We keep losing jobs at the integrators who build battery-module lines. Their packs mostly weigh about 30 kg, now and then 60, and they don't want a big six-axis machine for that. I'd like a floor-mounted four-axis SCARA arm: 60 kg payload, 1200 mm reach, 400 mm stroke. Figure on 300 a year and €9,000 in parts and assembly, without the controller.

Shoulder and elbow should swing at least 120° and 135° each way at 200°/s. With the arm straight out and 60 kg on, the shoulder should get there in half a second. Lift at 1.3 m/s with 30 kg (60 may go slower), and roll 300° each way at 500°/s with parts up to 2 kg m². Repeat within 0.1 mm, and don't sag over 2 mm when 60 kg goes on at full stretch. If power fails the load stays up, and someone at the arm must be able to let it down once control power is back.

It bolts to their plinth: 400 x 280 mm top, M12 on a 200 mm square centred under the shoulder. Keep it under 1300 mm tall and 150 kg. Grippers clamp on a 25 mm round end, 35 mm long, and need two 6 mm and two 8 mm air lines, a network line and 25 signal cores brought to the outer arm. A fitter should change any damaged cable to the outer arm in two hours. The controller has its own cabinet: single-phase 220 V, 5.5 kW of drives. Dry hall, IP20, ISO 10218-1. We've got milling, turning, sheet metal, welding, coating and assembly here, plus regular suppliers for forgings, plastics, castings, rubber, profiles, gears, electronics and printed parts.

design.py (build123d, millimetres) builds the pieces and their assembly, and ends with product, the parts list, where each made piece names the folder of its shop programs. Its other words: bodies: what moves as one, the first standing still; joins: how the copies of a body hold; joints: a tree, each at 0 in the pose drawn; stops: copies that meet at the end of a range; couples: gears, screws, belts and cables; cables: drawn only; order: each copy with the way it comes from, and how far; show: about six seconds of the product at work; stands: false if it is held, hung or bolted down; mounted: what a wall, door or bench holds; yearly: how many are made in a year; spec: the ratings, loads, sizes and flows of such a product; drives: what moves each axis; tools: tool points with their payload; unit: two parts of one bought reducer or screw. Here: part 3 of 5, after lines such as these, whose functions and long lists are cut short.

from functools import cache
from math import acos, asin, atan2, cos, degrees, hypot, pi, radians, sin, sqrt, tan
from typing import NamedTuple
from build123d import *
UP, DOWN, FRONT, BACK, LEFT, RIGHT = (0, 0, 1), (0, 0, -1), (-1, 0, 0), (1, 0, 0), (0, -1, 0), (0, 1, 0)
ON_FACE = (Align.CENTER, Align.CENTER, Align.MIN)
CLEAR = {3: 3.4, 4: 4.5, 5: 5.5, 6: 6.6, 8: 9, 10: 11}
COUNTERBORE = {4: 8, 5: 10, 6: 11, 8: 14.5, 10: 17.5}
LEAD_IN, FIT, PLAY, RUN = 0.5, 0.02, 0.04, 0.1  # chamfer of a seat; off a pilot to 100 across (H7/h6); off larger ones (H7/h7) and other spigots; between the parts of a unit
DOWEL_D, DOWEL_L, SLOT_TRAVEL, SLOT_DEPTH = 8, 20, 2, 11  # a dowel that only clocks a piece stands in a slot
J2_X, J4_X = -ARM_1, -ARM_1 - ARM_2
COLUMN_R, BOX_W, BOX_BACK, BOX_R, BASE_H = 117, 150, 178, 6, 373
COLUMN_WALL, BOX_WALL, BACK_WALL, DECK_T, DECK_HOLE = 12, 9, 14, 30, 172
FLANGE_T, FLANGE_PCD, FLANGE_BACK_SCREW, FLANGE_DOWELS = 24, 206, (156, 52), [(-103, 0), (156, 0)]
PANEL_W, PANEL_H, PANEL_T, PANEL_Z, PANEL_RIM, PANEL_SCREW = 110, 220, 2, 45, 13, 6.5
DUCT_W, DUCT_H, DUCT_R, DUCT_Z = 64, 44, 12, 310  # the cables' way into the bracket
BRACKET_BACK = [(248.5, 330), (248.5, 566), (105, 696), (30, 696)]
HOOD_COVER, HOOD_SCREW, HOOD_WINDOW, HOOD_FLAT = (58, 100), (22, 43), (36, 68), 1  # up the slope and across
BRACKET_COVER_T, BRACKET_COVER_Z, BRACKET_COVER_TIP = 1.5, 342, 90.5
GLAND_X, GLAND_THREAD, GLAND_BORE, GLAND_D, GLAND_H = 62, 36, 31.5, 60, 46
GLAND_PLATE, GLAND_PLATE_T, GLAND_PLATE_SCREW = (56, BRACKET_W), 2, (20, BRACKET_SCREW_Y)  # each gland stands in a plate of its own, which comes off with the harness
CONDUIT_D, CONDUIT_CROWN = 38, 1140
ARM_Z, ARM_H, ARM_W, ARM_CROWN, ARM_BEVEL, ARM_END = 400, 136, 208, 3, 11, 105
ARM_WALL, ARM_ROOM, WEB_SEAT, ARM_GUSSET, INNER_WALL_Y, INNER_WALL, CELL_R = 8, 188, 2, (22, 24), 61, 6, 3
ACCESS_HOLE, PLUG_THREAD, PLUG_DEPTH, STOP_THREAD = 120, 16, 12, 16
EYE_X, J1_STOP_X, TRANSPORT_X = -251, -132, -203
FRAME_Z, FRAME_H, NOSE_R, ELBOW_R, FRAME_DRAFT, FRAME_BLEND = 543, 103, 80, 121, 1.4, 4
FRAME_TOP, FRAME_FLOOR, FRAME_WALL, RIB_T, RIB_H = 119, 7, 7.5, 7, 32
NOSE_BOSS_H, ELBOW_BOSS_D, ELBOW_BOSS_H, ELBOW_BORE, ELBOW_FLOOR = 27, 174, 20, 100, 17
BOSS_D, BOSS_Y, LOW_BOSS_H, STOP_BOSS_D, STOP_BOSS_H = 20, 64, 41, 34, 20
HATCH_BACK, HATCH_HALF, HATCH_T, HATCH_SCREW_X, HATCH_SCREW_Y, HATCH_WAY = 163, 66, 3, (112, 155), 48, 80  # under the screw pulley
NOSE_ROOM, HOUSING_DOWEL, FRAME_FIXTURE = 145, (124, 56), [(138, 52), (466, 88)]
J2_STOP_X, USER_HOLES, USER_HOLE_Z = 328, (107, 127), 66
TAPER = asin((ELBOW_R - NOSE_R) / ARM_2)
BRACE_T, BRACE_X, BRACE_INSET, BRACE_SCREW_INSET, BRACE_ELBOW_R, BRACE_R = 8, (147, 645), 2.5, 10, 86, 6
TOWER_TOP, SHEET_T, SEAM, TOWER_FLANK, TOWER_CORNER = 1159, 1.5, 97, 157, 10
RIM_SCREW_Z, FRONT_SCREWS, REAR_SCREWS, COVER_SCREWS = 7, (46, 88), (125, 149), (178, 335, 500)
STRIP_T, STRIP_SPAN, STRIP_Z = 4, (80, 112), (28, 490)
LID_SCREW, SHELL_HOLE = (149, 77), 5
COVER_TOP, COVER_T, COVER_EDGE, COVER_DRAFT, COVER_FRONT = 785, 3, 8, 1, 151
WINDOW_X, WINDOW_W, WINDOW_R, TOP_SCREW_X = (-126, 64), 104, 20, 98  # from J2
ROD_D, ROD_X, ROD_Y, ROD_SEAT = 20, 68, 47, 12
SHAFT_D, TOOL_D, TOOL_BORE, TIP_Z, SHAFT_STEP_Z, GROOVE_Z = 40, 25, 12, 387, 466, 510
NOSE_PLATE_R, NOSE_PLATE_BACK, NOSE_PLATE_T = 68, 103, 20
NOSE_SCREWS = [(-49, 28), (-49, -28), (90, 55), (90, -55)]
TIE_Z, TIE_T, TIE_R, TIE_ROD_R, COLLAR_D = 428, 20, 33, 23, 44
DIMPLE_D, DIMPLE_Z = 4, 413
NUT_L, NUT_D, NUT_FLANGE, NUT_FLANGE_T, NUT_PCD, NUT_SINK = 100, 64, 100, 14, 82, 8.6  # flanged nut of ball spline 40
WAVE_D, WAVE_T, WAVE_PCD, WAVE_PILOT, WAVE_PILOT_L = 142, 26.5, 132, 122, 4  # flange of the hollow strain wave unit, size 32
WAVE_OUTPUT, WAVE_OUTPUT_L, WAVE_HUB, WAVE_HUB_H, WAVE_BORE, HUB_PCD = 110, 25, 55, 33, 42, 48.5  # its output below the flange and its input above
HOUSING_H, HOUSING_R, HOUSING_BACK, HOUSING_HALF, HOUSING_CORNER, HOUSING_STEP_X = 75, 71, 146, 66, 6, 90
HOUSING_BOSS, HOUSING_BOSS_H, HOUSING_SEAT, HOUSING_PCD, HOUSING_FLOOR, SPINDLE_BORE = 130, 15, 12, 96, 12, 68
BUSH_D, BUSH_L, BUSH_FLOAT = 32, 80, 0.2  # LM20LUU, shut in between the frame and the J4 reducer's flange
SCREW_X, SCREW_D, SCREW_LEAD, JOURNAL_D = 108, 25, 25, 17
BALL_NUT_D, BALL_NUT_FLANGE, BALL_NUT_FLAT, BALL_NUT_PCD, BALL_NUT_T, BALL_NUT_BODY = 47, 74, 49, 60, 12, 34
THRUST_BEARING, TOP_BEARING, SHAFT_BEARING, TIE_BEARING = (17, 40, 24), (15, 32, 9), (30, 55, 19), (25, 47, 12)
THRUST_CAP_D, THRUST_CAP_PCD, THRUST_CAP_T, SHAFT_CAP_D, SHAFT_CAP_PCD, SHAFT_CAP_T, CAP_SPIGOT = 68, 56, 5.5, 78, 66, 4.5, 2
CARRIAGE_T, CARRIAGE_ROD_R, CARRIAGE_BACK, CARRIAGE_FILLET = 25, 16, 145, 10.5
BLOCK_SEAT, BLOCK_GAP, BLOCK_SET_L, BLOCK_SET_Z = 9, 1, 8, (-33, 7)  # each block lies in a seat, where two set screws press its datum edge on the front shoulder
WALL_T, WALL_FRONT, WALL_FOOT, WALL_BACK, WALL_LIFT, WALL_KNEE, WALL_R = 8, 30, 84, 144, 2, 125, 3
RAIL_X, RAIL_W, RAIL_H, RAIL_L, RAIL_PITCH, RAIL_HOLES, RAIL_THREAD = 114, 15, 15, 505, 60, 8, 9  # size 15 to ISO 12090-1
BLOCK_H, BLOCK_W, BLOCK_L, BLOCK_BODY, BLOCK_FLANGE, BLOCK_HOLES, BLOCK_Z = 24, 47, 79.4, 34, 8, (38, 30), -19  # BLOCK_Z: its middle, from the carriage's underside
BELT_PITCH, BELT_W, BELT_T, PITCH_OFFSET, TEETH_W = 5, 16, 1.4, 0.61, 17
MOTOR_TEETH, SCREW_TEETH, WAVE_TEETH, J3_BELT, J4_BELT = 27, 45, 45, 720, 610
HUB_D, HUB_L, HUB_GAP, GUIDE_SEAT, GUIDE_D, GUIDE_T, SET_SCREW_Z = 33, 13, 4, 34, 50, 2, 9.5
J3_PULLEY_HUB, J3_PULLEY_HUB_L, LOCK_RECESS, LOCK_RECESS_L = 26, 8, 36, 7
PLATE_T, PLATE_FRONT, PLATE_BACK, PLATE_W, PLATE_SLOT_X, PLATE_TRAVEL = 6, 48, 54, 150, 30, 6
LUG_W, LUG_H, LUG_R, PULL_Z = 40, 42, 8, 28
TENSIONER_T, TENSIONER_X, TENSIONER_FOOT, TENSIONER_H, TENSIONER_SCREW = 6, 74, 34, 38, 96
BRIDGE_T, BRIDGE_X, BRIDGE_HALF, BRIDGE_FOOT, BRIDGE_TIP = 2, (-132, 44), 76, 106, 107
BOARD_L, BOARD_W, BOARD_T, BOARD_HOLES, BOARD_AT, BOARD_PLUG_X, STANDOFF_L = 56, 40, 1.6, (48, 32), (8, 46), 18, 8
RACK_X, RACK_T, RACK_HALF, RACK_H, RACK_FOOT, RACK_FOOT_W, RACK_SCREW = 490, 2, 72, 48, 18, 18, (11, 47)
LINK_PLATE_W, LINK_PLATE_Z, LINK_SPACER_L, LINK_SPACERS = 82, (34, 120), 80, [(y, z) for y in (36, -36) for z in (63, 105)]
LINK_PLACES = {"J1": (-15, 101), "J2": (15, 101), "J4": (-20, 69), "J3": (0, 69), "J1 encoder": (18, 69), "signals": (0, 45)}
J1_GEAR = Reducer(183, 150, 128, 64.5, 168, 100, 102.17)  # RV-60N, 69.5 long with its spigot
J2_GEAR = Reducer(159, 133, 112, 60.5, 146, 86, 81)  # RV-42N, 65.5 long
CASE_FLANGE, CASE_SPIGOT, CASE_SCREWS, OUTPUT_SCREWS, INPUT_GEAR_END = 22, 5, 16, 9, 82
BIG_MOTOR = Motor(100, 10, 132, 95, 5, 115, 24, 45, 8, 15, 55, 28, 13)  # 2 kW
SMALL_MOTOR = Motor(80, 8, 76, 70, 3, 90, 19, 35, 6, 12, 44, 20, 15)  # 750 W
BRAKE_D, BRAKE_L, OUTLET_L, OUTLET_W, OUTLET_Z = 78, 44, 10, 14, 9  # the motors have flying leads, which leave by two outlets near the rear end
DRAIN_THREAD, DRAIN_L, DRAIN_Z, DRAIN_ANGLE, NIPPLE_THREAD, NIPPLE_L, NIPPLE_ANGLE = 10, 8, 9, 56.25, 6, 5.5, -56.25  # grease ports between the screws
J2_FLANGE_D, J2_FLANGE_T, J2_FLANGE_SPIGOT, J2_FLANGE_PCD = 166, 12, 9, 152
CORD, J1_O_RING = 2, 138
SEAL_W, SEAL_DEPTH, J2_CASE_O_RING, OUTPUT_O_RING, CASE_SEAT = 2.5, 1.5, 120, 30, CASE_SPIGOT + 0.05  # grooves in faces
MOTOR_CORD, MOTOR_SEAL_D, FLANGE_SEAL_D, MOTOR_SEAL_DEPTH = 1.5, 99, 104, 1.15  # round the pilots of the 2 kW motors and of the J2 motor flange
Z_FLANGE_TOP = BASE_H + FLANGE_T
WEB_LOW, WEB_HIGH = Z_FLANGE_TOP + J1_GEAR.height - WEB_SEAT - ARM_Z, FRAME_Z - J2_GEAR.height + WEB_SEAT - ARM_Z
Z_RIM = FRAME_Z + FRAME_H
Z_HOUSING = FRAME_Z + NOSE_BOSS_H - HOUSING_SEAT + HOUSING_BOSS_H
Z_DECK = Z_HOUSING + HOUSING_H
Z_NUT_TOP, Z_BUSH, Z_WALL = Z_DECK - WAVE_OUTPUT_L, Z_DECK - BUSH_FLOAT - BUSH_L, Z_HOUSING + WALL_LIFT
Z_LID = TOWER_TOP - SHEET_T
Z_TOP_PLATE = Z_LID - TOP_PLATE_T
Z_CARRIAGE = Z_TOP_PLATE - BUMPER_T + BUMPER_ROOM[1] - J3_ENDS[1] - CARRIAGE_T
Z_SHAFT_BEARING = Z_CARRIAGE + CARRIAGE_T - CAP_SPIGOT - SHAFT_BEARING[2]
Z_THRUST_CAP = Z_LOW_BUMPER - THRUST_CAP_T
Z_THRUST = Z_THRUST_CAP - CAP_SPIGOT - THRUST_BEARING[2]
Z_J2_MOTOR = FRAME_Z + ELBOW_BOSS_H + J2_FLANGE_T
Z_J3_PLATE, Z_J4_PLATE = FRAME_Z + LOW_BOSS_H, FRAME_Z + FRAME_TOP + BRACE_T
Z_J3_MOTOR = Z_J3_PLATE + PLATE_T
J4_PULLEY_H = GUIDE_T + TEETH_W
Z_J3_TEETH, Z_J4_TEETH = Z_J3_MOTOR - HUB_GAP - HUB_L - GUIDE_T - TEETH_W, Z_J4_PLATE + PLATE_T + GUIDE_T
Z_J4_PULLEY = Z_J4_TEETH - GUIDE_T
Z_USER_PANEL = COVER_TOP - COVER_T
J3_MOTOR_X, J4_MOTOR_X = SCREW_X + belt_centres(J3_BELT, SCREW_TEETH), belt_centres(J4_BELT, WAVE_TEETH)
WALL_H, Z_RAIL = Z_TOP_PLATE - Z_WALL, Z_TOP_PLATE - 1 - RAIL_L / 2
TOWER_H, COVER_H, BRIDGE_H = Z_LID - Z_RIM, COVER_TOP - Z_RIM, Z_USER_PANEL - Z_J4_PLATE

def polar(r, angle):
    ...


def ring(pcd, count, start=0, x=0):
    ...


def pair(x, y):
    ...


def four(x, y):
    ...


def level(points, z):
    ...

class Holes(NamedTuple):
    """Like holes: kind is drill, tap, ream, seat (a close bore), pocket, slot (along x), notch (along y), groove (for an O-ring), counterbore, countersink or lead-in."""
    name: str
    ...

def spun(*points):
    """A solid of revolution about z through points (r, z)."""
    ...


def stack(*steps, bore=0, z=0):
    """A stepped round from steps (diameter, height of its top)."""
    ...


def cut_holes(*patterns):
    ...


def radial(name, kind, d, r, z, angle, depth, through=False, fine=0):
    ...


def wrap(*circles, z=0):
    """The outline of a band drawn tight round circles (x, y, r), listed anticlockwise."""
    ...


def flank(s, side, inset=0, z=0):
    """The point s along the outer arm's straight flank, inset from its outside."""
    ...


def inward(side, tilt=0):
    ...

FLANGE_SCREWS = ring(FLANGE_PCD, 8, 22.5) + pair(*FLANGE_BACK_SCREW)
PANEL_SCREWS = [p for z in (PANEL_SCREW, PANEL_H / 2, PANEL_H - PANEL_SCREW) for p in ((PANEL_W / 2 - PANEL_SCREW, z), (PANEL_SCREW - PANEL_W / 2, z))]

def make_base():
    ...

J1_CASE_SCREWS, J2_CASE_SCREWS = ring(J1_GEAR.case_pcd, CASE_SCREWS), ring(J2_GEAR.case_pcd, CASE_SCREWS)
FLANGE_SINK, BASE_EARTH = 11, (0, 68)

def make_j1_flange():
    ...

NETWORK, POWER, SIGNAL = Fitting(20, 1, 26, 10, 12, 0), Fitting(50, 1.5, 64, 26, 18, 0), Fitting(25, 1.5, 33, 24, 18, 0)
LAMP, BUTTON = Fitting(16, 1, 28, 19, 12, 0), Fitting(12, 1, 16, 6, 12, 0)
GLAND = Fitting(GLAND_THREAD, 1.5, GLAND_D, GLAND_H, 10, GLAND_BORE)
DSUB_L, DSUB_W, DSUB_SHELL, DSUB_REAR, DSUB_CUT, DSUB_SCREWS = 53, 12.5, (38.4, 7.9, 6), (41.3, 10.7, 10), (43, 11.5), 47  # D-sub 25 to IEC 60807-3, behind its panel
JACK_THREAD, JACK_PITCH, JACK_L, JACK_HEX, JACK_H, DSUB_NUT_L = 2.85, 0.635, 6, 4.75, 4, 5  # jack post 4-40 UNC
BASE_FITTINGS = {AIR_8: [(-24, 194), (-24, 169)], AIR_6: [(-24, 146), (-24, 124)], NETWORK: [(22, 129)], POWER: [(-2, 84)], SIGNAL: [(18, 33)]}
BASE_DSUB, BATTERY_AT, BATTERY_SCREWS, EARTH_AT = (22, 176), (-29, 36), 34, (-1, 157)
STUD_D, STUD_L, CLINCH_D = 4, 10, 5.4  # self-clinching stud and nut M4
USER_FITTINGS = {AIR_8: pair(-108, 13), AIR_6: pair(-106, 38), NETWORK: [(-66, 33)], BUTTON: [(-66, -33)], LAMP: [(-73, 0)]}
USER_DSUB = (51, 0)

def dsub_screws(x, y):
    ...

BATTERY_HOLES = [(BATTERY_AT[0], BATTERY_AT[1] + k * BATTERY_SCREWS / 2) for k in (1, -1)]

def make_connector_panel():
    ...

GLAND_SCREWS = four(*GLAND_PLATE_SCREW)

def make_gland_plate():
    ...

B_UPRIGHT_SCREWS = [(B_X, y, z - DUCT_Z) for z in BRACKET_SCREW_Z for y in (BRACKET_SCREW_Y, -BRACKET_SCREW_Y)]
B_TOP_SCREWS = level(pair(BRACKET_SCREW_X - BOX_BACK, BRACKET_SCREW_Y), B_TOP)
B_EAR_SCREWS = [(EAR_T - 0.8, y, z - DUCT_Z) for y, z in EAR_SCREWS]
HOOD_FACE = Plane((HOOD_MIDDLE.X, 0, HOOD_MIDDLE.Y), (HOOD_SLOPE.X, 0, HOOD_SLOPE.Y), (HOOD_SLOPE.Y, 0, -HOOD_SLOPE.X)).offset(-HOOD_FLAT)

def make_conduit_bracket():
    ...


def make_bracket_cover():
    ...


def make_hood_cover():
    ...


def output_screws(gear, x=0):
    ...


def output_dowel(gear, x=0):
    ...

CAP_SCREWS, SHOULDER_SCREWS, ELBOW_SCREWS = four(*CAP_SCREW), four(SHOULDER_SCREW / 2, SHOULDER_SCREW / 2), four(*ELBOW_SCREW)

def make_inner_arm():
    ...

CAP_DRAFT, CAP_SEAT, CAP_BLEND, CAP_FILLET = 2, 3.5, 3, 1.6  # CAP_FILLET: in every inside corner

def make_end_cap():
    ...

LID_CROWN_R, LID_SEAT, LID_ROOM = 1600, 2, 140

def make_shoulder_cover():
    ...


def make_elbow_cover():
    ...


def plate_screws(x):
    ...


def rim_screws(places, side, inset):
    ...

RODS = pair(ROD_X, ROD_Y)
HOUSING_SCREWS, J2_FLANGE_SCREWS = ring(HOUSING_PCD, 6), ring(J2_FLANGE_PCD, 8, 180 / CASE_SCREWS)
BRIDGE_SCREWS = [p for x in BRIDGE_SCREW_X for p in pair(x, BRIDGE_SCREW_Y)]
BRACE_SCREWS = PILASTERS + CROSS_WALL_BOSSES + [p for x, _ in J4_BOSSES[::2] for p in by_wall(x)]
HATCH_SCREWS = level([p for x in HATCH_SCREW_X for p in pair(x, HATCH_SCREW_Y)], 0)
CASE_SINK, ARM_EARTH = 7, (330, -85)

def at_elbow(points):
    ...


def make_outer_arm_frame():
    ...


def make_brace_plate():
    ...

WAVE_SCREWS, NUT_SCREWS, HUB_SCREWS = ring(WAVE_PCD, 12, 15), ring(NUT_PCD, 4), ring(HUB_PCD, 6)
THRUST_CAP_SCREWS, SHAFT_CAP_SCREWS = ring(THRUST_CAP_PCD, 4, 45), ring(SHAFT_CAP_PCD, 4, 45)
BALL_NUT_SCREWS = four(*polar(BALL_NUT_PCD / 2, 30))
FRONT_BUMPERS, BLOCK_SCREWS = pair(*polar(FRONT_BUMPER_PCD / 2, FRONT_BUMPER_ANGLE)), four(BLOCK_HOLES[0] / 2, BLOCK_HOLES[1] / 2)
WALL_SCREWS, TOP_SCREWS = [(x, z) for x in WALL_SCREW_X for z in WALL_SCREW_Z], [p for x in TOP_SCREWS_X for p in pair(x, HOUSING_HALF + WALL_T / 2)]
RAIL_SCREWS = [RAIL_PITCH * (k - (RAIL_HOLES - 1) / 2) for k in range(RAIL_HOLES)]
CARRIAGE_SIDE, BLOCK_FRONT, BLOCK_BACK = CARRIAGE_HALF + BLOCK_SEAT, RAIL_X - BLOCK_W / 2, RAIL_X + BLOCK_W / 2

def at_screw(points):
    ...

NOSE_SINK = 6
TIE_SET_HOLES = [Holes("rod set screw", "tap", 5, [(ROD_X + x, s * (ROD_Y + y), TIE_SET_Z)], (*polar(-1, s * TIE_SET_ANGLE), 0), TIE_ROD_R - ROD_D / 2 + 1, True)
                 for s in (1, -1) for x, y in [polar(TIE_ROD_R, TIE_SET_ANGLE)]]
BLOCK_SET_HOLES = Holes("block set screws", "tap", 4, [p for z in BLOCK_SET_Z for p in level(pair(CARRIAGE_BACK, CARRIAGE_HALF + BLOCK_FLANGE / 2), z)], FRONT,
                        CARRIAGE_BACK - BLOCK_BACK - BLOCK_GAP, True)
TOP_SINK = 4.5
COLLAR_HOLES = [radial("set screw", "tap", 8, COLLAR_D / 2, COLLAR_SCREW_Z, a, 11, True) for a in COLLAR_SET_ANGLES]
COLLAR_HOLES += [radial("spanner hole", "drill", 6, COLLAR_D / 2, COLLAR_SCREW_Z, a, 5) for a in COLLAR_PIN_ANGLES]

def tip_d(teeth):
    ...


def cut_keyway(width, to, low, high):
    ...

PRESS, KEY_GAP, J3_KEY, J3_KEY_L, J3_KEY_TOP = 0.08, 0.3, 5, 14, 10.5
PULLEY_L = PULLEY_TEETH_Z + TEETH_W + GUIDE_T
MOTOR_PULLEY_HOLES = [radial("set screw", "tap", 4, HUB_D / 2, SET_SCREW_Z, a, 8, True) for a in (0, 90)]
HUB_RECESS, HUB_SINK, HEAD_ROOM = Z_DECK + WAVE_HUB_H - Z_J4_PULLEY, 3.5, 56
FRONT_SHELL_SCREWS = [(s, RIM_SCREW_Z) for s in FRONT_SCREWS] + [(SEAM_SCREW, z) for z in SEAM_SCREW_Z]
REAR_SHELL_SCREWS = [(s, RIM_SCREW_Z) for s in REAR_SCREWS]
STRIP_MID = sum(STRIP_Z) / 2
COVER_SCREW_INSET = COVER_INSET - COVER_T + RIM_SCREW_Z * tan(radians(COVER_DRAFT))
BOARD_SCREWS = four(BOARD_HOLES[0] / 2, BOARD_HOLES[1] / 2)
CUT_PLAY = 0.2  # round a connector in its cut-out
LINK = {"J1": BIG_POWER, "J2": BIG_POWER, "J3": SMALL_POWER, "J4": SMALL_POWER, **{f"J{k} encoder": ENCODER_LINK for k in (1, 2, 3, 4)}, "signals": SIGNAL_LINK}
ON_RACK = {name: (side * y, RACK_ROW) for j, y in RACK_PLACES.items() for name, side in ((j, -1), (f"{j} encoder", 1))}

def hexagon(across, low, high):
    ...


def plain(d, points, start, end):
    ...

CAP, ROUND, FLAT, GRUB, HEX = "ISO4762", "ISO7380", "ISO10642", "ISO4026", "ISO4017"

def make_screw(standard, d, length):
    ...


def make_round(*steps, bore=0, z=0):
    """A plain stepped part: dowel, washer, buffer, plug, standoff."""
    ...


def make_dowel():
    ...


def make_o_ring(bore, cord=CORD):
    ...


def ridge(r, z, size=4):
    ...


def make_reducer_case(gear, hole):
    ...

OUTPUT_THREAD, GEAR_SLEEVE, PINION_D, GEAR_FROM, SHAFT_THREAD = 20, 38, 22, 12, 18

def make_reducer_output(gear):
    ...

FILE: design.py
def make_input_gear():
    m = BIG_MOTOR
    with BuildPart() as gear:
        add(stack((GEAR_SLEEVE, m.shaft_l + 8), (PINION_D, INPUT_GEAR_END), bore=CLEAR[6], z=GEAR_FROM))
        cut_holes(plain(m.shaft, [(0, 0)], GEAR_FROM, m.shaft_l))
        cut_keyway(m.key, m.key_top + KEY_GAP, GEAR_FROM, m.shaft_l)
    return gear.part


# Servo motors

def outlets(m):
    """The middles of the power lead's and the encoder lead's outlets, on the motor's +x side."""
    return [((m.square + OUTLET_L) / 2, y, OUTLET_Z - m.length) for y in (-m.outlets, m.outlets)]


def make_motor_stator(m):
    corner = m.pcd / sqrt(8)
    with BuildPart() as motor:
        with BuildSketch():
            RectangleRounded(m.square, m.square, 6)
        extrude(amount=-m.length)
        with BuildSketch(Plane.XY.offset(-m.flange)):
            with Locations(*four(corner + 8, corner + 8)):
                RectangleRounded(30, 30, 6)
        extrude(amount=-m.length, mode=Mode.SUBTRACT)
        Cylinder((m.pilot - FIT) / 2, m.pilot_l, align=ON_FACE)
        with Locations(*outlets(m)):
            Box(OUTLET_L, OUTLET_W, OUTLET_W)
        add(stack((m.shaft + RUN, 14 - m.length), (m.rotor + 1, -14), (m.shaft + RUN, m.pilot_l), z=-m.length), mode=Mode.SUBTRACT)
        cut_holes(plain(7, ring(m.pcd, 4, 45), 0, -m.flange))
    return motor.part


def make_motor_rotor(m, brake=0):
    tail = -m.length - brake
    with BuildPart() as rotor:
        add(stack((m.rotor - 10, tail - 5), (12, -m.length), (m.shaft, 14.1 - m.length), (m.rotor, -14.1), (m.shaft, m.shaft_l), z=tail - 8))
        with Locations((0, 0, GEAR_FROM + 2 if m is BIG_MOTOR else HUB_GAP + 1)):
            Box(m.key_top, m.key, m.shaft_l - 17 if m is BIG_MOTOR else m.shaft_l - 8, align=(Align.MIN, Align.CENTER, Align.MIN))
        cut_holes(plain(6, [(0, 0)], m.shaft_l, m.shaft_l - SHAFT_THREAD))
    return rotor.part


def make_encoder(m):
    with BuildPart() as encoder:
        Cylinder(0.4 * m.square, m.encoder, align=(Align.CENTER, Align.CENTER, Align.MAX))
        chamfer(encoder.edges().sort_by(Axis.Z)[0], 2)
        cut_holes(plain(m.rotor - 8, [(0, 0)], 0, -10))
    return encoder.part


def make_brake():
    return make_round((BRAKE_D, 0), bore=12 + RUN, z=-BRAKE_L)


# Connectors: z = 0 on the rear face of the panel that the socket snaps into

SOCKET_NOSE, SOCKET_WALL, SOCKET_DEPTH, BARB = 8, 1.2, 12, 0.5


@cache
def make_socket(c):
    edge, back = c.height / 2, RACK_T + RUN
    with BuildPart() as socket:
        with Locations((0, 0, -c.rear)):
            Box(c.width, c.height, c.rear + SOCKET_NOSE, align=ON_FACE)
        Box(c.width / 2, c.height + 5, 1.5, align=(Align.CENTER, Align.CENTER, Align.MAX))
        with BuildSketch(Plane.YZ):
            Polygon((-edge - CUT_PLAY - BARB, back), (edge + CUT_PLAY + BARB, back), (edge, SOCKET_NOSE - 1), (-edge, SOCKET_NOSE - 1), align=None)
        extrude(amount=c.width / 4, both=True)
        with Locations((0, 0, SOCKET_NOSE - SOCKET_DEPTH)):
            Box(c.width - 2 * SOCKET_WALL, c.height - 2 * SOCKET_WALL, SOCKET_DEPTH, align=ON_FACE, mode=Mode.SUBTRACT)
    return socket.part


@cache
def make_plug(c):
    with BuildPart() as plug:  # without its latch
        with Locations((0, 0, SOCKET_NOSE)):
            Box(c.width, c.height, c.front - SOCKET_NOSE, align=ON_FACE)
            Box(c.width - 2 * SOCKET_WALL - RUN, c.height - 2 * SOCKET_WALL - RUN, SOCKET_DEPTH - 1, align=(Align.CENTER, Align.CENTER, Align.MAX))
    return plug.part


# Ball spline 40 with four grooves; z = 0 on the face of the nut's flange

GROOVE_R, END_CAP_L = 3, 14  # END_CAP_L: the seal and ball return at the end of the nut
SHAFT_L = Z_SHAFT_BEARING + SHAFT_BEARING[2] + 10 - TIP_Z
SHAFT_NUT, SCREW_NUT = (30, 1.5, 45, 38, 7), (17, 1, 28, 24, 5)  # KM6 and KM3: thread, pitch, outside, face, height


def make_spline_shaft():
    seat = Z_SHAFT_BEARING - TIP_Z
    with BuildPart() as shaft:
        add(stack((TOOL_D - FIT, TIE_Z - TIP_Z), (TOOL_D, SHAFT_STEP_Z - TIP_Z), (SHAFT_D, seat), (SHAFT_BEARING[0], SHAFT_L), bore=TOOL_BORE))
        chamfer(shaft.edges().filter_by(GeomType.CIRCLE).group_by(Axis.Z)[0], 1)
        cut_holes(plain(20, [(0, 0)], SHAFT_L, SHAFT_STEP_Z - TIP_Z + 20), plain(2 * GROOVE_R, ring(SHAFT_D + 2, 4, 45), GROOVE_Z - TIP_Z, seat))
        with Locations((0, TOOL_D / 2, 15)):
            Box(TOOL_D, 2, 14, mode=Mode.SUBTRACT)
        cut_holes(radial("dimple", "countersink", DIMPLE_D, TOOL_D / 2, DIMPLE_Z - TIP_Z, -90, DIMPLE_D / 2 - 0.2))
    return shaft.part


def make_spline_nut():
    with BuildPart() as nut:
        add(stack((NUT_D, -NUT_FLANGE_T), (NUT_FLANGE - FIT, 0), bore=SHAFT_D + 0.06, z=-NUT_L))
        with Locations(*level(ring(SHAFT_D + 2, 4, 45), END_CAP_L - NUT_L)):
            Cylinder(GROOVE_R - 0.03, NUT_L - 2 * END_CAP_L, align=ON_FACE)
        cut_holes(plain(CLEAR[8], NUT_SCREWS, -NUT_FLANGE_T, 0), plain(14, NUT_SCREWS, -NUT_FLANGE_T, NUT_SINK - NUT_FLANGE_T))
    return nut.part


# Hollow strain wave unit, size 32, of the hat type; z = 0 on its flange's seat. The hat is held at its brim's rim only, between case and cover, so that brim
# and wall flex freely. The circular spline is the output. Three shaft seals shut the grease in, and the input's tube keeps it from the spline shaft.

CASE_T, RIM_T, RIM_D, HAT_D, HAT_T, TEETH_D, TEETH_Z = 19, 3, 116, 82, 0.4, 83.2, (-10, 4)
OUTPUT_RIM, OUTPUT_FLOOR, NUT_THREAD, HUB_THREAD, TUBE_D, COVER_HUB = 3, -11, 12, 11, 50, (74, 8)
OUTPUT_SEAL, UPPER_SEAL, LOWER_SEAL, LIP_H = (WAVE_OUTPUT, 118), (WAVE_HUB, 63), (TUBE_D, 58), 5  # bore and outside
LIP_GRIP, CROSS_ROLLER_Z, INPUT_BEARING_Z = 0.5, 10, (-15, 15)

def make_wave_case():
    r, seal, z = (WAVE_OUTPUT + RUN) / 2, OUTPUT_SEAL[1] / 2, -WAVE_PILOT_L
    with BuildPart() as case:
        add(spun((seal, z), ((WAVE_PILOT - PLAY) / 2, z), ((WAVE_PILOT - PLAY) / 2, 0), (WAVE_D / 2, 0), (WAVE_D / 2, CASE_T), (r, CASE_T),
                 *ridge(r, CROSS_ROLLER_Z)[::-1], (r, z + LIP_H), (seal, z + LIP_H)))
        cut_holes(plain(CLEAR[5], WAVE_SCREWS, 0, CASE_T))
    return case.part


def make_flexspline():
    r, rim, brim, (low, high) = HAT_D / 2, RIM_D / 2, CASE_T + (RIM_T - HAT_T) / 2, TEETH_Z
    with BuildPart() as hat:
        add(spun((r - HAT_T, low), (TEETH_D / 2, low), (TEETH_D / 2, high), (r, high + 2), (r, brim), (rim, brim), (rim, CASE_T), (WAVE_D / 2, CASE_T),
                 (WAVE_D / 2, CASE_T + RIM_T), (rim, CASE_T + RIM_T), (rim, brim + HAT_T), (r - HAT_T, brim + HAT_T)))
        cut_holes(plain(CLEAR[5], WAVE_SCREWS, CASE_T, CASE_T + RIM_T))
    return hat.part


def make_wave_cover():
    r, seal, low, (hub, hub_z) = (WAVE_HUB + RUN) / 2, UPPER_SEAL[1] / 2, CASE_T + RIM_T, COVER_HUB
    with BuildPart() as cover:
        add(spun((r, hub_z), (hub / 2, hub_z), (hub / 2, low), (WAVE_D / 2, low), (WAVE_D / 2, WAVE_T), (seal, WAVE_T), (seal, WAVE_T - LIP_H), (r, WAVE_T - LIP_H),
                 *ridge(r, INPUT_BEARING_Z[1], 2)[::-1]))
        cut_holes(plain(CLEAR[5], WAVE_SCREWS, low, WAVE_T))
    return cover.part


def make_circular_spline():
    r, out, seal, teeth, face = (TUBE_D + RUN) / 2, WAVE_OUTPUT / 2, LOWER_SEAL[1] / 2, (TEETH_D + RUN) / 2, -WAVE_OUTPUT_L
    with BuildPart() as spline:
        add(spun((seal, face), (NUT_FLANGE / 2, face), (NUT_FLANGE / 2, face - OUTPUT_RIM), (out, face - OUTPUT_RIM), *ridge(out, CROSS_ROLLER_Z), (out, CASE_T - 2),
                 (teeth + 3, CASE_T - 2), (teeth + 3, TEETH_Z[1]), (teeth, TEETH_Z[1]), (teeth, OUTPUT_FLOOR), (r, OUTPUT_FLOOR), *ridge(r, INPUT_BEARING_Z[0], 2)[::-1],
                 (r, face + 1 + LIP_H), (seal, face + 1 + LIP_H)))
        cut_holes(plain(8, NUT_SCREWS, face, face + NUT_THREAD), Holes("nut pilot", "lead-in", NUT_FLANGE, [(0, 0, face - OUTPUT_RIM)], UP, LEAD_IN))
    return spline.part


def make_wave_generator():
    tube, cam, hub, (low, high) = TUBE_D / 2, (HAT_D - RUN) / 2 - HAT_T, (WAVE_HUB - FIT) / 2, TEETH_Z
    with BuildPart() as generator:
        add(spun((WAVE_BORE / 2, 1 - WAVE_OUTPUT_L), (tube, 1 - WAVE_OUTPUT_L), *ridge(tube, INPUT_BEARING_Z[0], 2), (tube, low + 1), (cam, low + 1), (cam, high - 1), (hub, high - 1),
                 *ridge(hub, INPUT_BEARING_Z[1], 2), (hub, WAVE_HUB_H), (WAVE_BORE / 2, WAVE_HUB_H)))
        cut_holes(plain(3, HUB_SCREWS, WAVE_HUB_H, WAVE_HUB_H - HUB_THREAD))
    return generator.part


def make_shaft_seal(size):
    inside, outside = (d / 2 for d in size)
    with BuildPart() as seal:
        add(spun((inside + 1, 0), (outside, 0), (outside, LIP_H), (inside + 1, LIP_H), (inside - LIP_GRIP, LIP_H / 2)))
    return seal.part


# Ball screw 25 x 25; z = 0 at its lower shoulder

Z_SHOULDER, Z_SCREW_TOP = Z_THRUST + THRUST_BEARING[2], Z_TOP_PLATE
SCREW_END, SCREW_THREAD_TOP = Z_J3_TEETH - Z_SHOULDER, Z_J3_TEETH + LOCK_RECESS_L + 1 - Z_SHOULDER


def make_ball_screw():
    top = Z_SCREW_TOP - Z_SHOULDER
    with BuildPart() as screw:
        add(stack((JOURNAL_D, 0), (SCREW_D - 2, 12), (SCREW_D, top - 4), (19, top), (TOP_BEARING[0], top + TOP_BEARING[2] + 2), z=SCREW_END))
        with Locations((JOURNAL_D / 2 - 3, 0, SCREW_THREAD_TOP + 1)):
            Box(4, J3_KEY, J3_KEY_L, align=(Align.MIN, Align.CENTER, Align.MIN), mode=Mode.SUBTRACT)
    return screw.part


def make_key():
    with BuildPart() as key:
        Box(J3_KEY, J3_KEY, J3_KEY_L, align=(Align.MIN, Align.CENTER, Align.MIN))
    return key.part


def make_ball_nut():
    with BuildPart() as nut:
        add(stack((BALL_NUT_D, -BALL_NUT_T), (BALL_NUT_FLANGE, 0), (BALL_NUT_D - PLAY, BALL_NUT_T), bore=SCREW_D + RUN, z=-BALL_NUT_T - BALL_NUT_BODY))
        Box(BALL_NUT_FLANGE, BALL_NUT_FLAT, 4 * BALL_NUT_BODY, mode=Mode.INTERSECT)
        cut_holes(plain(CLEAR[6], BALL_NUT_SCREWS, 0, -BALL_NUT_T), plain(COUNTERBORE[6], BALL_NUT_SCREWS, -BALL_NUT_T, -BALL_NUT_T - BALL_NUT_BODY))
    return nut.part


def make_lock_nut(size):
    thread, _, outside, face, height = size
    with BuildPart() as nut:
        add(spun((thread / 2, 0), (face / 2, 0), (outside / 2, 2), (outside / 2, height), (thread / 2, height)))
        with PolarLocations(outside / 2, 4):
            Box(4, 4, 3 * height, mode=Mode.SUBTRACT)
    return nut.part


def make_ball_bush():
    with BuildPart() as bush:
        add(stack((BUSH_D - PLAY / 2, BUSH_L), bore=ROD_D + PLAY))
        chamfer(bush.edges().filter_by(GeomType.CIRCLE).group_by(SortBy.RADIUS)[-1], LEAD_IN)
    return bush.part


# Profile rail and its block; y = 0 on the rail's seat, z = 0 at the middle of each

def rail_section(play=0):
    with BuildSketch() as section:
        Rectangle(RAIL_W + 2 * play, RAIL_H + play, align=(Align.CENTER, Align.MIN))
        with Locations(*[(s * RAIL_W / 2, 0.6 * RAIL_H) for s in (1, -1)]):
            Circle(2.5 - play, mode=Mode.SUBTRACT)
    return section.sketch


def make_profile_rail():
    with BuildPart() as rail:
        extrude(rail_section(), amount=RAIL_L / 2, both=True)
        cut_holes(Holes("screws", "drill", 5, [(0, 0, z) for z in RAIL_SCREWS], RIGHT, RAIL_THREAD))
    return rail.part


def make_rail_block():
    seats = [(x, BLOCK_H - BLOCK_FLANGE, z) for x, z in BLOCK_SCREWS]
    with BuildPart() as block:
        with Locations((0, BLOCK_H, 0)):
            Box(BLOCK_BODY, BLOCK_H - 3, BLOCK_L, align=(Align.CENTER, Align.MAX, Align.CENTER))
            Box(BLOCK_W, BLOCK_FLANGE, 0.8 * BLOCK_L, align=(Align.CENTER, Align.MAX, Align.CENTER))
        extrude(rail_section(PLAY), amount=BLOCK_L, both=True, mode=Mode.SUBTRACT)
        cut_holes(Holes("screws", "drill", CLEAR[4], seats, RIGHT, BLOCK_FLANGE), Holes("heads", "counterbore", COUNTERBORE[4], seats, LEFT, BLOCK_H))
    return block.part


def make_belt(centres, teeth):
    def band(grow):
        return wrap((0, 0, tip_d(teeth) / 2 + grow), (centres, 0, tip_d(MOTOR_TEETH) / 2 + grow))

    with BuildPart() as belt:  # the cord layer without its teeth
        extrude(band(BELT_T) - band(0), amount=BELT_W, dir=UP)
    return belt.part


# Fittings

BUFFER_D, BUFFER_H, BUFFER_STUD, EYE_D, EYE_BORE, EYE_COLLAR = 24, 30, 20, 45, 25, 25
LONG_STUD, LONG_SHANK = 80, 50  # J1's stop bears in the arm's rib and screws into its web
GLAND_FLATS, GLAND_NUT_Z = 55, (10, 34)  # the hexagons of the gland's body and of its cap nut
GLAND_SOCKET, NUT_H, GROMMET_T = 30, 4, 2
CELL_D, CELL_L, HOLDER_W, HOLDER_L, HOLDER_T, POLE_Y = 14.5, 25, 18, 42, 7, 14.5  # cell size 1/2 AA
CELL_DEPTH = HOLDER_T + CELL_D / 2


def make_eye_bolt():
    with BuildPart() as eye:
        add(stack((10, 0), (EYE_COLLAR, 6), z=-17))
        with Locations((0, 0, EYE_D / 2 + 3)):
            Torus((EYE_D + EYE_BORE) / 4, (EYE_D - EYE_BORE) / 4, rotation=(90, 0, 0))
    return eye.part


def make_grease_plug():
    with BuildPart() as plug:
        add(stack((PLUG_THREAD, 0), (21, 3), z=-PLUG_DEPTH))
        add(hexagon(8, -4.5, 3), mode=Mode.SUBTRACT)
    return plug.part


VENT_HEX, VENT_CAP, VENT_BORE, VENT_OUTLET, VENT_OUTLET_Z = (22, 7), (16, 18), 6, 3, 12  # across and top of the hexagon and of the cap


def make_vent_plug():
    with BuildPart() as plug:  # without its valve
        add(stack((PLUG_THREAD, 0), VENT_CAP, z=-PLUG_DEPTH))
        add(hexagon(VENT_HEX[0], 0, VENT_HEX[1]))
        cut_holes(plain(VENT_BORE, [(0, 0)], -PLUG_DEPTH, VENT_OUTLET_Z + VENT_OUTLET), radial("outlet", "drill", VENT_OUTLET, VENT_CAP[0] / 2, VENT_OUTLET_Z, 90, VENT_CAP[0]))
    return plug.part


def make_drain_plug():
    with BuildPart() as plug:
        add(stack((DRAIN_THREAD, 0), z=-DRAIN_L))
        add(hexagon(5, -4, 0), mode=Mode.SUBTRACT)
    return plug.part


def make_grease_nipple():
    with BuildPart() as nipple:
        add(stack((NIPPLE_THREAD, 0), z=-NIPPLE_L))
        Box(9, 9, 10, align=ON_FACE)
        add(Plane((0, 0, 5), z_dir=RIGHT).location * stack((4.5, 10), (6.5, 14)))
    return nipple.part


def make_stop_buffer(stud):
    with BuildPart() as pin:
        add(stack((STOP_THREAD, 0), (BUFFER_D, BUFFER_H), z=-stud))
        add(hexagon(10, BUFFER_H - 8, BUFFER_H), mode=Mode.SUBTRACT)
    return pin.part


@cache
def make_fitting(f):
    with BuildPart() as fitting:
        add(stack((f.thread, 0), z=-f.inside))
        if f is GLAND:
            r, (low, high) = f.head / 2, GLAND_NUT_Z
            add(hexagon(GLAND_FLATS, 0, f.height))
            add(spun((0, -f.inside), (r, -f.inside), (r, low - 3), (r - 6, low - 3), (r - 6, low), (r - 3, low), (r, low + 2), (r, high - 2), (r - 3, high),
                     (r - 4, f.height - 2), (r - 6, f.height), (0, f.height)), mode=Mode.INTERSECT)
            cut_holes(plain(CONDUIT_D + 0.4, [(0, 0)], f.height, f.height - GLAND_SOCKET))
        elif f is LAMP:
            add(stack((f.head + 2, 4), (f.head, f.height)))
            fillet(fitting.edges().sort_by(Axis.Z)[-1], 11)
        else:
            add(hexagon(0.87 * f.head, 0, 0.35 * f.height))
            add(stack((0.8 * f.head, f.height)))
        if f.bore:
            cut_holes(plain(f.bore, [(0, 0)], f.height, -f.inside))
        elif f in (POWER, SIGNAL, NETWORK):
            cut_holes(plain(0.65 * f.head, [(0, 0)], f.height, 0.4 * f.height))
    return fitting.part


@cache
def make_panel_nut(f):
    with BuildPart() as nut:
        add(hexagon(f.thread + (5 if f.thread > 18 else 3), -NUT_H, 0))
        cut_holes(plain(f.thread, [(0, 0)], 0, -NUT_H))
    return nut.part


NUT_SIZE = {4: (7, 3.2)}  # ISO 4032: across flats, height
EARTH_LUG_T, BARREL_X, BARREL_H = 1, 9, 8


def make_nut(d):
    across, height = NUT_SIZE[d]
    with BuildPart() as nut:
        add(hexagon(across, 0, height))
        cut_holes(plain(d, [(0, 0)], 0, height))
    return nut.part


SPACER_THREAD = 12


def make_panel_spacer():
    with BuildPart() as spacer:
        add(hexagon(NUT_SIZE[4][0], 0, LINK_SPACER_L))
        cut_holes(plain(4, [(0, 0)], 0, SPACER_THREAD), plain(4, [(0, 0)], LINK_SPACER_L, LINK_SPACER_L - SPACER_THREAD))
    return spacer.part


def make_clinch_nut():
    return make_round((CLINCH_D, 0), (7.9, 2), bore=4, z=-0.9)


def make_earth_lug():
    with BuildPart() as lug:
        extrude(wrap((0, 0, 4.5), (BARREL_X, 0, 2.5)), amount=EARTH_LUG_T, dir=UP)
        with Locations((BARREL_X, 0)):
            Cylinder(2, BARREL_H, align=ON_FACE)
        cut_holes(plain(4.3, [(0, 0)], 0, EARTH_LUG_T))
    return lug.part


def make_user_socket():
    with BuildPart() as socket:
        Box(DSUB_W, DSUB_L, 1, align=(Align.CENTER, Align.CENTER, Align.MAX))
        for (length, width, height), way in ((DSUB_SHELL, UP), (DSUB_REAR, DOWN)):
            with BuildSketch():
                RectangleRounded(width, length, 2.5)
            extrude(amount=height, dir=way)
        with Locations(*dsub_screws(0, 0)):
            Cylinder(2.5, DSUB_NUT_L, align=(Align.CENTER, Align.CENTER, Align.MAX))
        cut_holes(plain(JACK_THREAD, dsub_screws(0, 0), 0, -DSUB_NUT_L))
    return socket.part


def make_jack_post():
    with BuildPart() as post:
        add(stack((JACK_THREAD, 0), z=-JACK_L))
        add(hexagon(JACK_HEX, 0, JACK_H))
        cut_holes(plain(JACK_THREAD, [(0, 0)], JACK_H, 0.8))
    return post.part


def make_battery_holder():
    with BuildPart() as holder:
        Box(HOLDER_W, HOLDER_L, HOLDER_T, align=(Align.CENTER, Align.CENTER, Align.MAX))
        Box(CELL_D + 2, CELL_L / 2, CELL_DEPTH + 2.5, align=(Align.CENTER, Align.CENTER, Align.MAX))
        with Locations(*pair(0, (POLE_Y + CELL_L / 2) / 2)):
            Box(8, POLE_Y - CELL_L / 2, CELL_DEPTH + 4, align=(Align.CENTER, Align.CENTER, Align.MAX))
        cut_holes(Holes("cell", "drill", CELL_D, [(0, -CELL_L / 2, -CELL_DEPTH)], RIGHT, CELL_L), plain(3, pair(0, BATTERY_SCREWS / 2), 0, -HOLDER_T))
    return holder.part


def make_grommet():
    t = GROMMET_T
    with BuildPart() as grommet:
        for grow, length in ((0, BACK_WALL), (2 * t, -t)):
            with BuildSketch():
                RectangleRounded(DUCT_W + 2 * grow, DUCT_H + 2 * grow, DUCT_R + grow)
                RectangleRounded(DUCT_W - 2 * t, DUCT_H - 2 * t, DUCT_R - t, mode=Mode.SUBTRACT)
            extrude(amount=length)
    return grommet.part


# ---------------------------------------------------------------- places

FLIP = Rot(180, 0, 0)
ARM = Pos(0, 0, ARM_Z)
FRAME = Pos(J4_X, 0, FRAME_Z)
RIM = Pos(J4_X, 0, Z_RIM)
BRACKET = Pos(BOX_BACK, 0, DUCT_Z)
PANEL = Plane((BOX_BACK, 0, PANEL_Z), RIGHT, BACK).location
BRIDGE = Pos(J2_X, 0, Z_USER_PANEL)
BOARD = BRIDGE * Plane((BOARD_AT[0], BRIDGE_HALF - STANDOFF_L, -BOARD_AT[1]), BACK, LEFT).location
J1_REDUCER, J2_REDUCER = Pos(0, 0, Z_FLANGE_TOP), Pos(J2_X, 0, FRAME_Z) * FLIP
Z_GLAND = BRACKET_BACK[-1][1]
CASE_SEAL_Z = (CASE_SPIGOT + CASE_SEAT + SEAL_DEPTH) / 2


def outer(x=0, y=0, z=0):
    """A place on the outer arm, x back from the shaft and z above the floor."""
    return Pos(J4_X + x, y, z)


MOTORS = {"J1": Pos(0, 0, BASE_H), "J2": Pos(J2_X, 0, Z_J2_MOTOR) * Rot(0, 180, 0), "J3": outer(J3_MOTOR_X, 0, Z_J3_MOTOR) * FLIP, "J4": outer(J4_MOTOR_X, 0, Z_J4_PLATE)}
SIZE = {"J1": BIG_MOTOR, "J2": BIG_MOTOR, "J3": SMALL_MOTOR, "J4": SMALL_MOTOR}
PLATES = [outer(J3_MOTOR_X, 0, Z_J3_PLATE), outer(J4_MOTOR_X, 0, Z_J4_PLATE)]
PULLEYS = [MOTORS["J3"] * Pos(0, 0, HUB_GAP), MOTORS["J4"] * Pos(0, 0, PLATE_T + PULLEY_L) * FLIP]  # J4's with its hub outward
DRIVEN_PULLEYS = [outer(SCREW_X, 0, Z_J3_TEETH - GUIDE_T), outer(z=Z_J4_PULLEY)]
BRACE, HATCH, HOOD_LID = FRAME * Pos(0, 0, FRAME_TOP), FRAME * Pos(0, 0, -HATCH_T), BRACKET * HOOD_FACE.location
DRAIN = Plane((*polar(COLUMN_R - 0.5, DRAIN_ANGLE), BASE_H + DRAIN_Z), UP, (*polar(1, DRAIN_ANGLE), 0)).location
NIPPLE = Pos(J2_X, 0, Z_J2_MOTOR - J2_FLANGE_T / 2) * Plane((*polar(J2_FLANGE_D / 2, NIPPLE_ANGLE), 0), UP, (*polar(1, NIPPLE_ANGLE), 0)).location
END_CAPS = [Plane((x, 0, ARM_Z + ARM_H / 2), (0, way[0], 0), way).location for x, way in ((ARM_END, BACK), (J2_X - ARM_END, FRONT))]
SHOULDER_LID, ELBOW_LID = Pos(0, 0, ARM_Z + ARM_H), Pos(J2_X, 0, ARM_Z) * FLIP
COLLAR, CARRIAGE = outer(z=TIE_Z + TIE_T), outer(z=Z_CARRIAGE)
PANEL_FACE = PANEL * Pos(0, 0, PANEL_T)
EARTH_LUGS = [PANEL * Pos(*EARTH_AT) * FLIP, Pos(*BASE_EARTH, BASE_H) * FLIP, BRACE * Pos(*ARM_EARTH, BRACE_T), PANEL * Pos(*EARTH_AT, -EARTH_LUG_T) * Rot(0, 180, 0)]
GLAND_PLATES, RACK, WAVE_UNIT = [Pos(GLAND_X, 0, Z_GLAND), BRIDGE], outer(RACK_X, 0, Z_J4_PLATE), outer(z=Z_DECK)
GLANDS = [plate * Pos(0, 0, GLAND_PLATE_T) for plate in GLAND_PLATES]
WALLS = [outer(0, y, Z_WALL) * Plane.XZ.location for y in (-HOUSING_HALF, HOUSING_HALF + WALL_T)]
RAILS = [outer(RAIL_X, s * HOUSING_HALF, Z_RAIL) * Rot(0, 0, turn) for s, turn in ((-1, 0), (1, 180))]
BLOCKS = [rail * Pos(0, 0, Z_CARRIAGE + BLOCK_Z - Z_RAIL) for rail in RAILS]
LINK_PLATE = PANEL * Pos(0, 0, -LINK_SPACER_L - RACK_T)
BASE_LINKS = {name: LINK_PLATE * Pos(*at, RACK_T) * Rot(0, 180, 0) for name, at in LINK_PLACES.items()}
ARM_LINKS = {name: RACK * Plane((0, *at), LEFT, FRONT).location for name, at in ON_RACK.items()}
LINKS = {c: [place for links in (BASE_LINKS, ARM_LINKS) for name, place in links.items() if LINK[name] is c] for c in LINK.values()}
DSUBS = [PANEL * Pos(*BASE_DSUB), BRIDGE * Pos(*USER_DSUB, -BRIDGE_T)]
STRIPS = [RIM * Plane(flank(SEAM, side, SHEET_T + (STRIP_T if side < 0 else 0), STRIP_MID), (cos(TAPER), side * sin(TAPER), 0), (side * sin(TAPER), -cos(TAPER), 0)).location for side in (1, -1)]


def heads(on, points, out=UP):
    """Places of screws whose heads bear at points of a piece and look out."""
    return [on * Plane(p, z_dir=out).location for p in points]


def on_flanks(points, tilt=0):
    return [place for side in (1, -1) for place in heads(RIM, points(side), tuple(-Vector(inward(side, tilt))))]


def on_panels(f, depth=0):
    return [face * Pos(x, y, -depth) for face, fittings in ((PANEL_FACE, BASE_FITTINGS), (BRIDGE, USER_FITTINGS)) for x, y in fittings.get(f, [])]


def set_screws(on, holes, tips, length):
    return [on * Plane(Vector(0, 0, h.at[0][2]) - Vector(h.way) * (tip + length), z_dir=-Vector(h.way)).location for h, tip in zip(holes, tips)]


def motor_screws(joints, m):
    return [p for j in joints for p in heads(MOTORS[j], level(ring(m.pcd, 4, 45), -m.flange), DOWN)]


# name: standard, thread, length, places
SCREWS = {
    "Flange screw": (CAP, 10, 30, heads(Pos(0, 0, Z_FLANGE_TOP), level(FLANGE_SCREWS, -FLANGE_SINK))),
    "Big motor screw": (CAP, 6, 20, motor_screws(("J1", "J2"), BIG_MOTOR)),
    "Input gear screw": (CAP, 6, 50, [MOTORS[j] * Pos(0, 0, INPUT_GEAR_END) for j in ("J1", "J2")]),
    "J1 case screw": (CAP, 8, 35, heads(J1_REDUCER, level(J1_CASE_SCREWS, CASE_FLANGE))),
    "J1 output screw": (CAP, 10, 40, heads(ARM, level(output_screws(J1_GEAR), WEB_HIGH))),
    "J2 output screw": (CAP, 10, 40, heads(ARM, level(output_screws(J2_GEAR, J2_X), WEB_LOW), DOWN)),
    "J2 case screw": (CAP, 6, 30, heads(FRAME, level(at_elbow(J2_CASE_SCREWS), ELBOW_BOSS_H - CASE_SINK))),
    "J2 flange screw": (CAP, 5, 20, heads(Pos(J2_X, 0, Z_J2_MOTOR), level(J2_FLANGE_SCREWS, 0))),
    "Transport screw": (CAP, 10, 16, heads(ARM, [(TRANSPORT_X, 0, 0)], DOWN)),
    "End cap screw": (CAP, 5, 12, [p for cap in END_CAPS for p in heads(cap, level(CAP_SCREWS, CAP_SEAT))]),
    "Joint cover screw": (ROUND, 4, 8, heads(SHOULDER_LID, level(SHOULDER_SCREWS, LID_SEAT)) + heads(ELBOW_LID, level(ELBOW_SCREWS, LID_SEAT))),
    "Housing screw": (CAP, 8, 40, heads(outer(z=Z_HOUSING), level(HOUSING_SCREWS, HOUSING_FLOOR))),
    "J4 case screw": (CAP, 5, 40, heads(WAVE_UNIT, level(WAVE_SCREWS, WAVE_T))),
    "Spline nut screw": (CAP, 8, 16, heads(outer(z=Z_NUT_TOP), level(NUT_SCREWS, NUT_SINK - NUT_FLANGE_T), DOWN)),
    "Wave pulley screw": (CAP, 3, 20, heads(outer(z=Z_J4_PULLEY), level(HUB_SCREWS, J4_PULLEY_H - HUB_SINK))),
    "Thrust cap screw": (FLAT, 4, 12, heads(outer(SCREW_X, 0, Z_THRUST_CAP), level(THRUST_CAP_SCREWS, THRUST_CAP_T - 0.12))),
    "Shaft cap screw": (FLAT, 4, 12, heads(CARRIAGE, level(SHAFT_CAP_SCREWS, CARRIAGE_T + SHAFT_CAP_T - 0.12))),
    "Ball nut screw": (CAP, 6, 25, heads(CARRIAGE, level(at_screw(BALL_NUT_SCREWS), -BALL_NUT_T), DOWN)),
    "Rod top screw": (CAP, 8, 30, heads(CARRIAGE, level(RODS, CARRIAGE_T))),
    "Tie plate screw": (FLAT, 8, 25, heads(outer(z=TIE_Z), level(RODS, 0.14), DOWN)),
    "Collar set screw": (GRUB, 8, 8, set_screws(COLLAR, COLLAR_HOLES, [TOOL_D / 2] * 2, 8)),
    "Rod set screw": (GRUB, 5, 12, [p for h in TIE_SET_HOLES for p in heads(outer(z=TIE_Z), [Vector(h.at[0]) + Vector(h.way) * (TIE_ROD_R - ROD_D / 2 - 12)], -Vector(h.way))]),
    "Hatch screw": (FLAT, 3, 8, heads(HATCH * Pos(0, 0, 0.09), HATCH_SCREWS, DOWN)),
    "Brace screw": (CAP, 6, 20, heads(BRACE, level(BRACE_SCREWS, BRACE_T))),
    "Nose plate screw": (CAP, 5, 20, heads(FRAME, level(NOSE_SCREWS, NOSE_SINK - NOSE_PLATE_T), DOWN)),
    "Wall screw": (FLAT, 6, 20, [p for s in (-1, 1) for p in heads(outer(z=Z_WALL), [(x, s * (HOUSING_HALF + WALL_T - 0.28), z) for x, z in WALL_SCREWS], (0, s, 0))]),
    "Rail screw": (CAP, 5, 16, [p for rail in RAILS for p in heads(rail, [(0, -WALL_T, z) for z in RAIL_SCREWS], LEFT)]),
    "Block screw": (CAP, 4, 16, [p for block in BLOCKS for p in heads(block, [(x, BLOCK_H - BLOCK_FLANGE, z) for x, z in BLOCK_SCREWS], LEFT)]),
    "Block set screw": (GRUB, 4, BLOCK_SET_L, heads(CARRIAGE, [(BLOCK_BACK + BLOCK_SET_L, y, z) for _, y, z in BLOCK_SET_HOLES.at], BACK)),
    "Top plate screw": (CAP, 4, 20, heads(outer(z=Z_LID), level(TOP_SCREWS, -TOP_SINK))),
    "Small motor screw": (CAP, 6, 16, motor_screws(("J3", "J4"), SMALL_MOTOR)),
    "Pulley set screw": (GRUB, 4, 4, [p for on in PULLEYS for p in set_screws(on, MOTOR_PULLEY_HOLES, [SMALL_MOTOR.key_top, SMALL_MOTOR.shaft / 2], 4)]),
    "Motor plate screw": (CAP, 6, 30, [p for on in PLATES for p in heads(on, level(plate_screws(0), PLATE_T + 1.6))]),

    "Tensioner screw": (CAP, 6, 30, [p for on in PLATES for p in heads(on, level(pair(TENSIONER_SCREW, BOSS_Y), TENSIONER_T))]),
    "Tension screw": (HEX, 6, 20, [p for on in PLATES for p in heads(on, [(TENSIONER_X + TENSIONER_T, 0, PULL_Z)], BACK)]),
    "Cable bracket screw": (CAP, 6, 25, heads(BRIDGE, level(BRIDGE_SCREWS, BRIDGE_T - BRIDGE_H))),
    "Board screw": (CAP, 3, 8, heads(BOARD, level(BOARD_SCREWS, BOARD_T))),
    "Battery screw": (CAP, 3, 8, heads(PANEL_FACE, level(BATTERY_HOLES, 0))),
    "Earth screw": (ROUND, 4, 8, [lug * Pos(0, 0, EARTH_LUG_T) for lug in EARTH_LUGS[1:3]]),
    "Connector strip screw": (ROUND, 4, 8, heads(RACK, level(pair(*RACK_SCREW), RACK_T))),
    "Connector plate screw": (ROUND, 4, 8, heads(LINK_PLATE, level(LINK_SPACERS, 0), DOWN)),
    "Gland plate screw": (ROUND, 4, 8, [p for gland in GLANDS for p in heads(gland, level(GLAND_SCREWS, 0))]),
    "Panel screw": (ROUND, 4, 8, heads(PANEL_FACE, level(PANEL_SCREWS, 0))),
    "Bracket screw": (FLAT, 6, 20, heads(BRACKET * Pos(-0.28, 0, 0), B_EAR_SCREWS, BACK)),
    "Bracket cover screw": (ROUND, 4, 8, heads(BRACKET * Pos(BRACKET_COVER_T, 0, 0), B_UPRIGHT_SCREWS, BACK) + heads(BRACKET * Pos(0, 0, BRACKET_COVER_T), B_TOP_SCREWS)),
    "Hood cover screw": (ROUND, 4, 8, heads(HOOD_LID, level(four(*HOOD_SCREW), BRACKET_COVER_T))),
    "Rear cover screw": (ROUND, 4, 10, on_flanks(lambda side: rim_screws(COVER_SCREWS, side, COVER_SCREW_INSET), COVER_DRAFT) + heads(BRIDGE, [(TOP_SCREW_X, 0, COVER_T)])),
    "Rear shell screw": (CAP, 4, 8, on_flanks(lambda side: [flank(s, side, 0, z) for s, z in REAR_SHELL_SCREWS])),
    "Front shell screw": (ROUND, 4, 8, on_flanks(lambda side: [flank(s, side, 0, z) for s, z in FRONT_SHELL_SCREWS])),
    "Lid screw": (ROUND, 4, 8, heads(outer(z=TOWER_TOP), level(pair(*LID_SCREW), 0))),
}


def screws(name):
    standard, d, length, places = SCREWS[name]
    return [place * make_screw(standard, d, length) for place in places]


def placed(piece, places):
    return [place * piece for place in places]


def encoder_place(j):
    return MOTORS[j] * Pos(0, 0, -SIZE[j].length - (BRAKE_L if j == "J3" else 0))


DOWELS = [Pos(0, 0, -DOWEL_L / 2) * on * Pos(*at, z) for on, places, z in (
    (Location(), FLANGE_DOWELS, BASE_H), (ARM, output_dowel(J1_GEAR), WEB_LOW + WEB_SEAT), (ARM, output_dowel(J2_GEAR, J2_X), WEB_HIGH - WEB_SEAT),
    (FRAME, [HOUSING_DOWEL], NOSE_BOSS_H)) for at in places]

if __name__ == "__main__":
    assembly = Compound(children=[
        Location() * make_base(),  # Base-1
        Pos(0, 0, BASE_H) * make_j1_flange(),  # J1 flange-1
        DRAIN * make_drain_plug(),  # Drain plug-1
        *placed(make_dowel(), DOWELS),  # Dowel
        BRACKET * Plane.YZ.offset(-BACK_WALL).location * make_grommet(),  # Duct grommet-1
        MOTORS["J1"] * make_motor_stator(BIG_MOTOR),  # J1 motor stator-1
        MOTORS["J1"] * make_motor_rotor(BIG_MOTOR),  # J1 motor rotor-1
        encoder_place("J1") * make_encoder(BIG_MOTOR),  # J1 encoder-1
        MOTORS["J1"] * make_input_gear(),  # J1 input gear-1
        *placed(make_o_ring(BIG_MOTOR.pilot, MOTOR_CORD), [MOTORS[j] * Pos(0, 0, MOTOR_SEAL_DEPTH / 2) for j in ("J1", "J2")]),  # Motor O-ring
        J1_REDUCER * Pos(0, 0, -CASE_SEAL_Z) * make_o_ring(J1_O_RING),  # J1 O-ring-1
        J2_REDUCER * Pos(0, 0, -CASE_SEAL_Z) * make_o_ring(J2_CASE_O_RING),  # J2 case O-ring-1
        *placed(make_o_ring(OUTPUT_O_RING), [on * Pos(0, 0, gear.height + SEAL_DEPTH / 2) for on, gear in ((J1_REDUCER, J1_GEAR), (J2_REDUCER, J2_GEAR))]),  # Output O-ring
        J1_REDUCER * make_reducer_case(J1_GEAR, CLEAR[8]),  # J1 reducer case-1
        J1_REDUCER * make_reducer_output(J1_GEAR),  # J1 reducer output-1
        PANEL * make_connector_panel(),  # Connector panel-1
        PANEL * Pos(*BATTERY_AT) * make_battery_holder(),  # Battery holder-1
        PANEL * Pos(*BATTERY_AT) * Plane((0, -CELL_L / 2, -CELL_DEPTH), z_dir=RIGHT).location * make_round((CELL_D, CELL_L)),  # Encoder battery-1
        PANEL_FACE * Pos(*EARTH_AT) * FLIP * make_round((STUD_D, STUD_L)),  # Earth stud-1
        *placed(make_earth_lug(), EARTH_LUGS),  # Earth lug
        EARTH_LUGS[3] * Pos(0, 0, EARTH_LUG_T) * make_nut(4),  # Earth nut-1
        BRIDGE * Pos(TOP_SCREW_X, 0, -BRIDGE_T) * FLIP * make_clinch_nut(),  # Cover nut-1
        *placed(make_clinch_nut(), heads(BRIDGE, level(GLAND_SCREWS, -BRIDGE_T), DOWN)),  # Gland plate nut
        BRACKET * make_conduit_bracket(),  # Conduit bracket-1
        BRACKET * make_bracket_cover(),  # Bracket cover-1
        HOOD_LID * make_hood_cover(),  # Hood cover-1
        GLAND_PLATES[0] * make_gland_plate(),  # Gland plate-1
        GLAND_PLATES[1] * make_gland_plate(),  # Panel gland plate-1
        *placed(make_fitting(GLAND), GLANDS),  # Conduit gland
        ARM * make_inner_arm(),  # Inner arm-1
        *placed(make_end_cap(), END_CAPS),  # End cap
        SHOULDER_LID * make_shoulder_cover(),  # Shoulder cover-1
        ELBOW_LID * make_elbow_cover(),  # Elbow cover-1
        ARM * Pos(0, 0, WEB_HIGH) * make_vent_plug(),  # Vent plug-1
        ARM * Pos(J2_X, 0, WEB_LOW) * FLIP * make_grease_plug(),  # Grease plug-1
        ARM * Pos(EYE_X, 0, ARM_H) * make_eye_bolt(),  # Lifting eye-1
        FRAME * Pos(J2_STOP_X, 0, 0) * FLIP * make_stop_buffer(BUFFER_STUD),  # Stop buffer-1
        ARM * Pos(J1_STOP_X, 0, 0) * FLIP * make_stop_buffer(LONG_STUD),  # Long stop buffer-1
        J2_REDUCER * make_reducer_case(J2_GEAR, 6),  # J2 reducer case-1
        J2_REDUCER * make_reducer_output(J2_GEAR),  # J2 reducer output-1
        MOTORS["J2"] * make_input_gear(),  # J2 input gear-1
        FRAME * make_outer_arm_frame(),  # Outer arm frame-1
        BRACE * make_brace_plate(),  # Brace plate-1
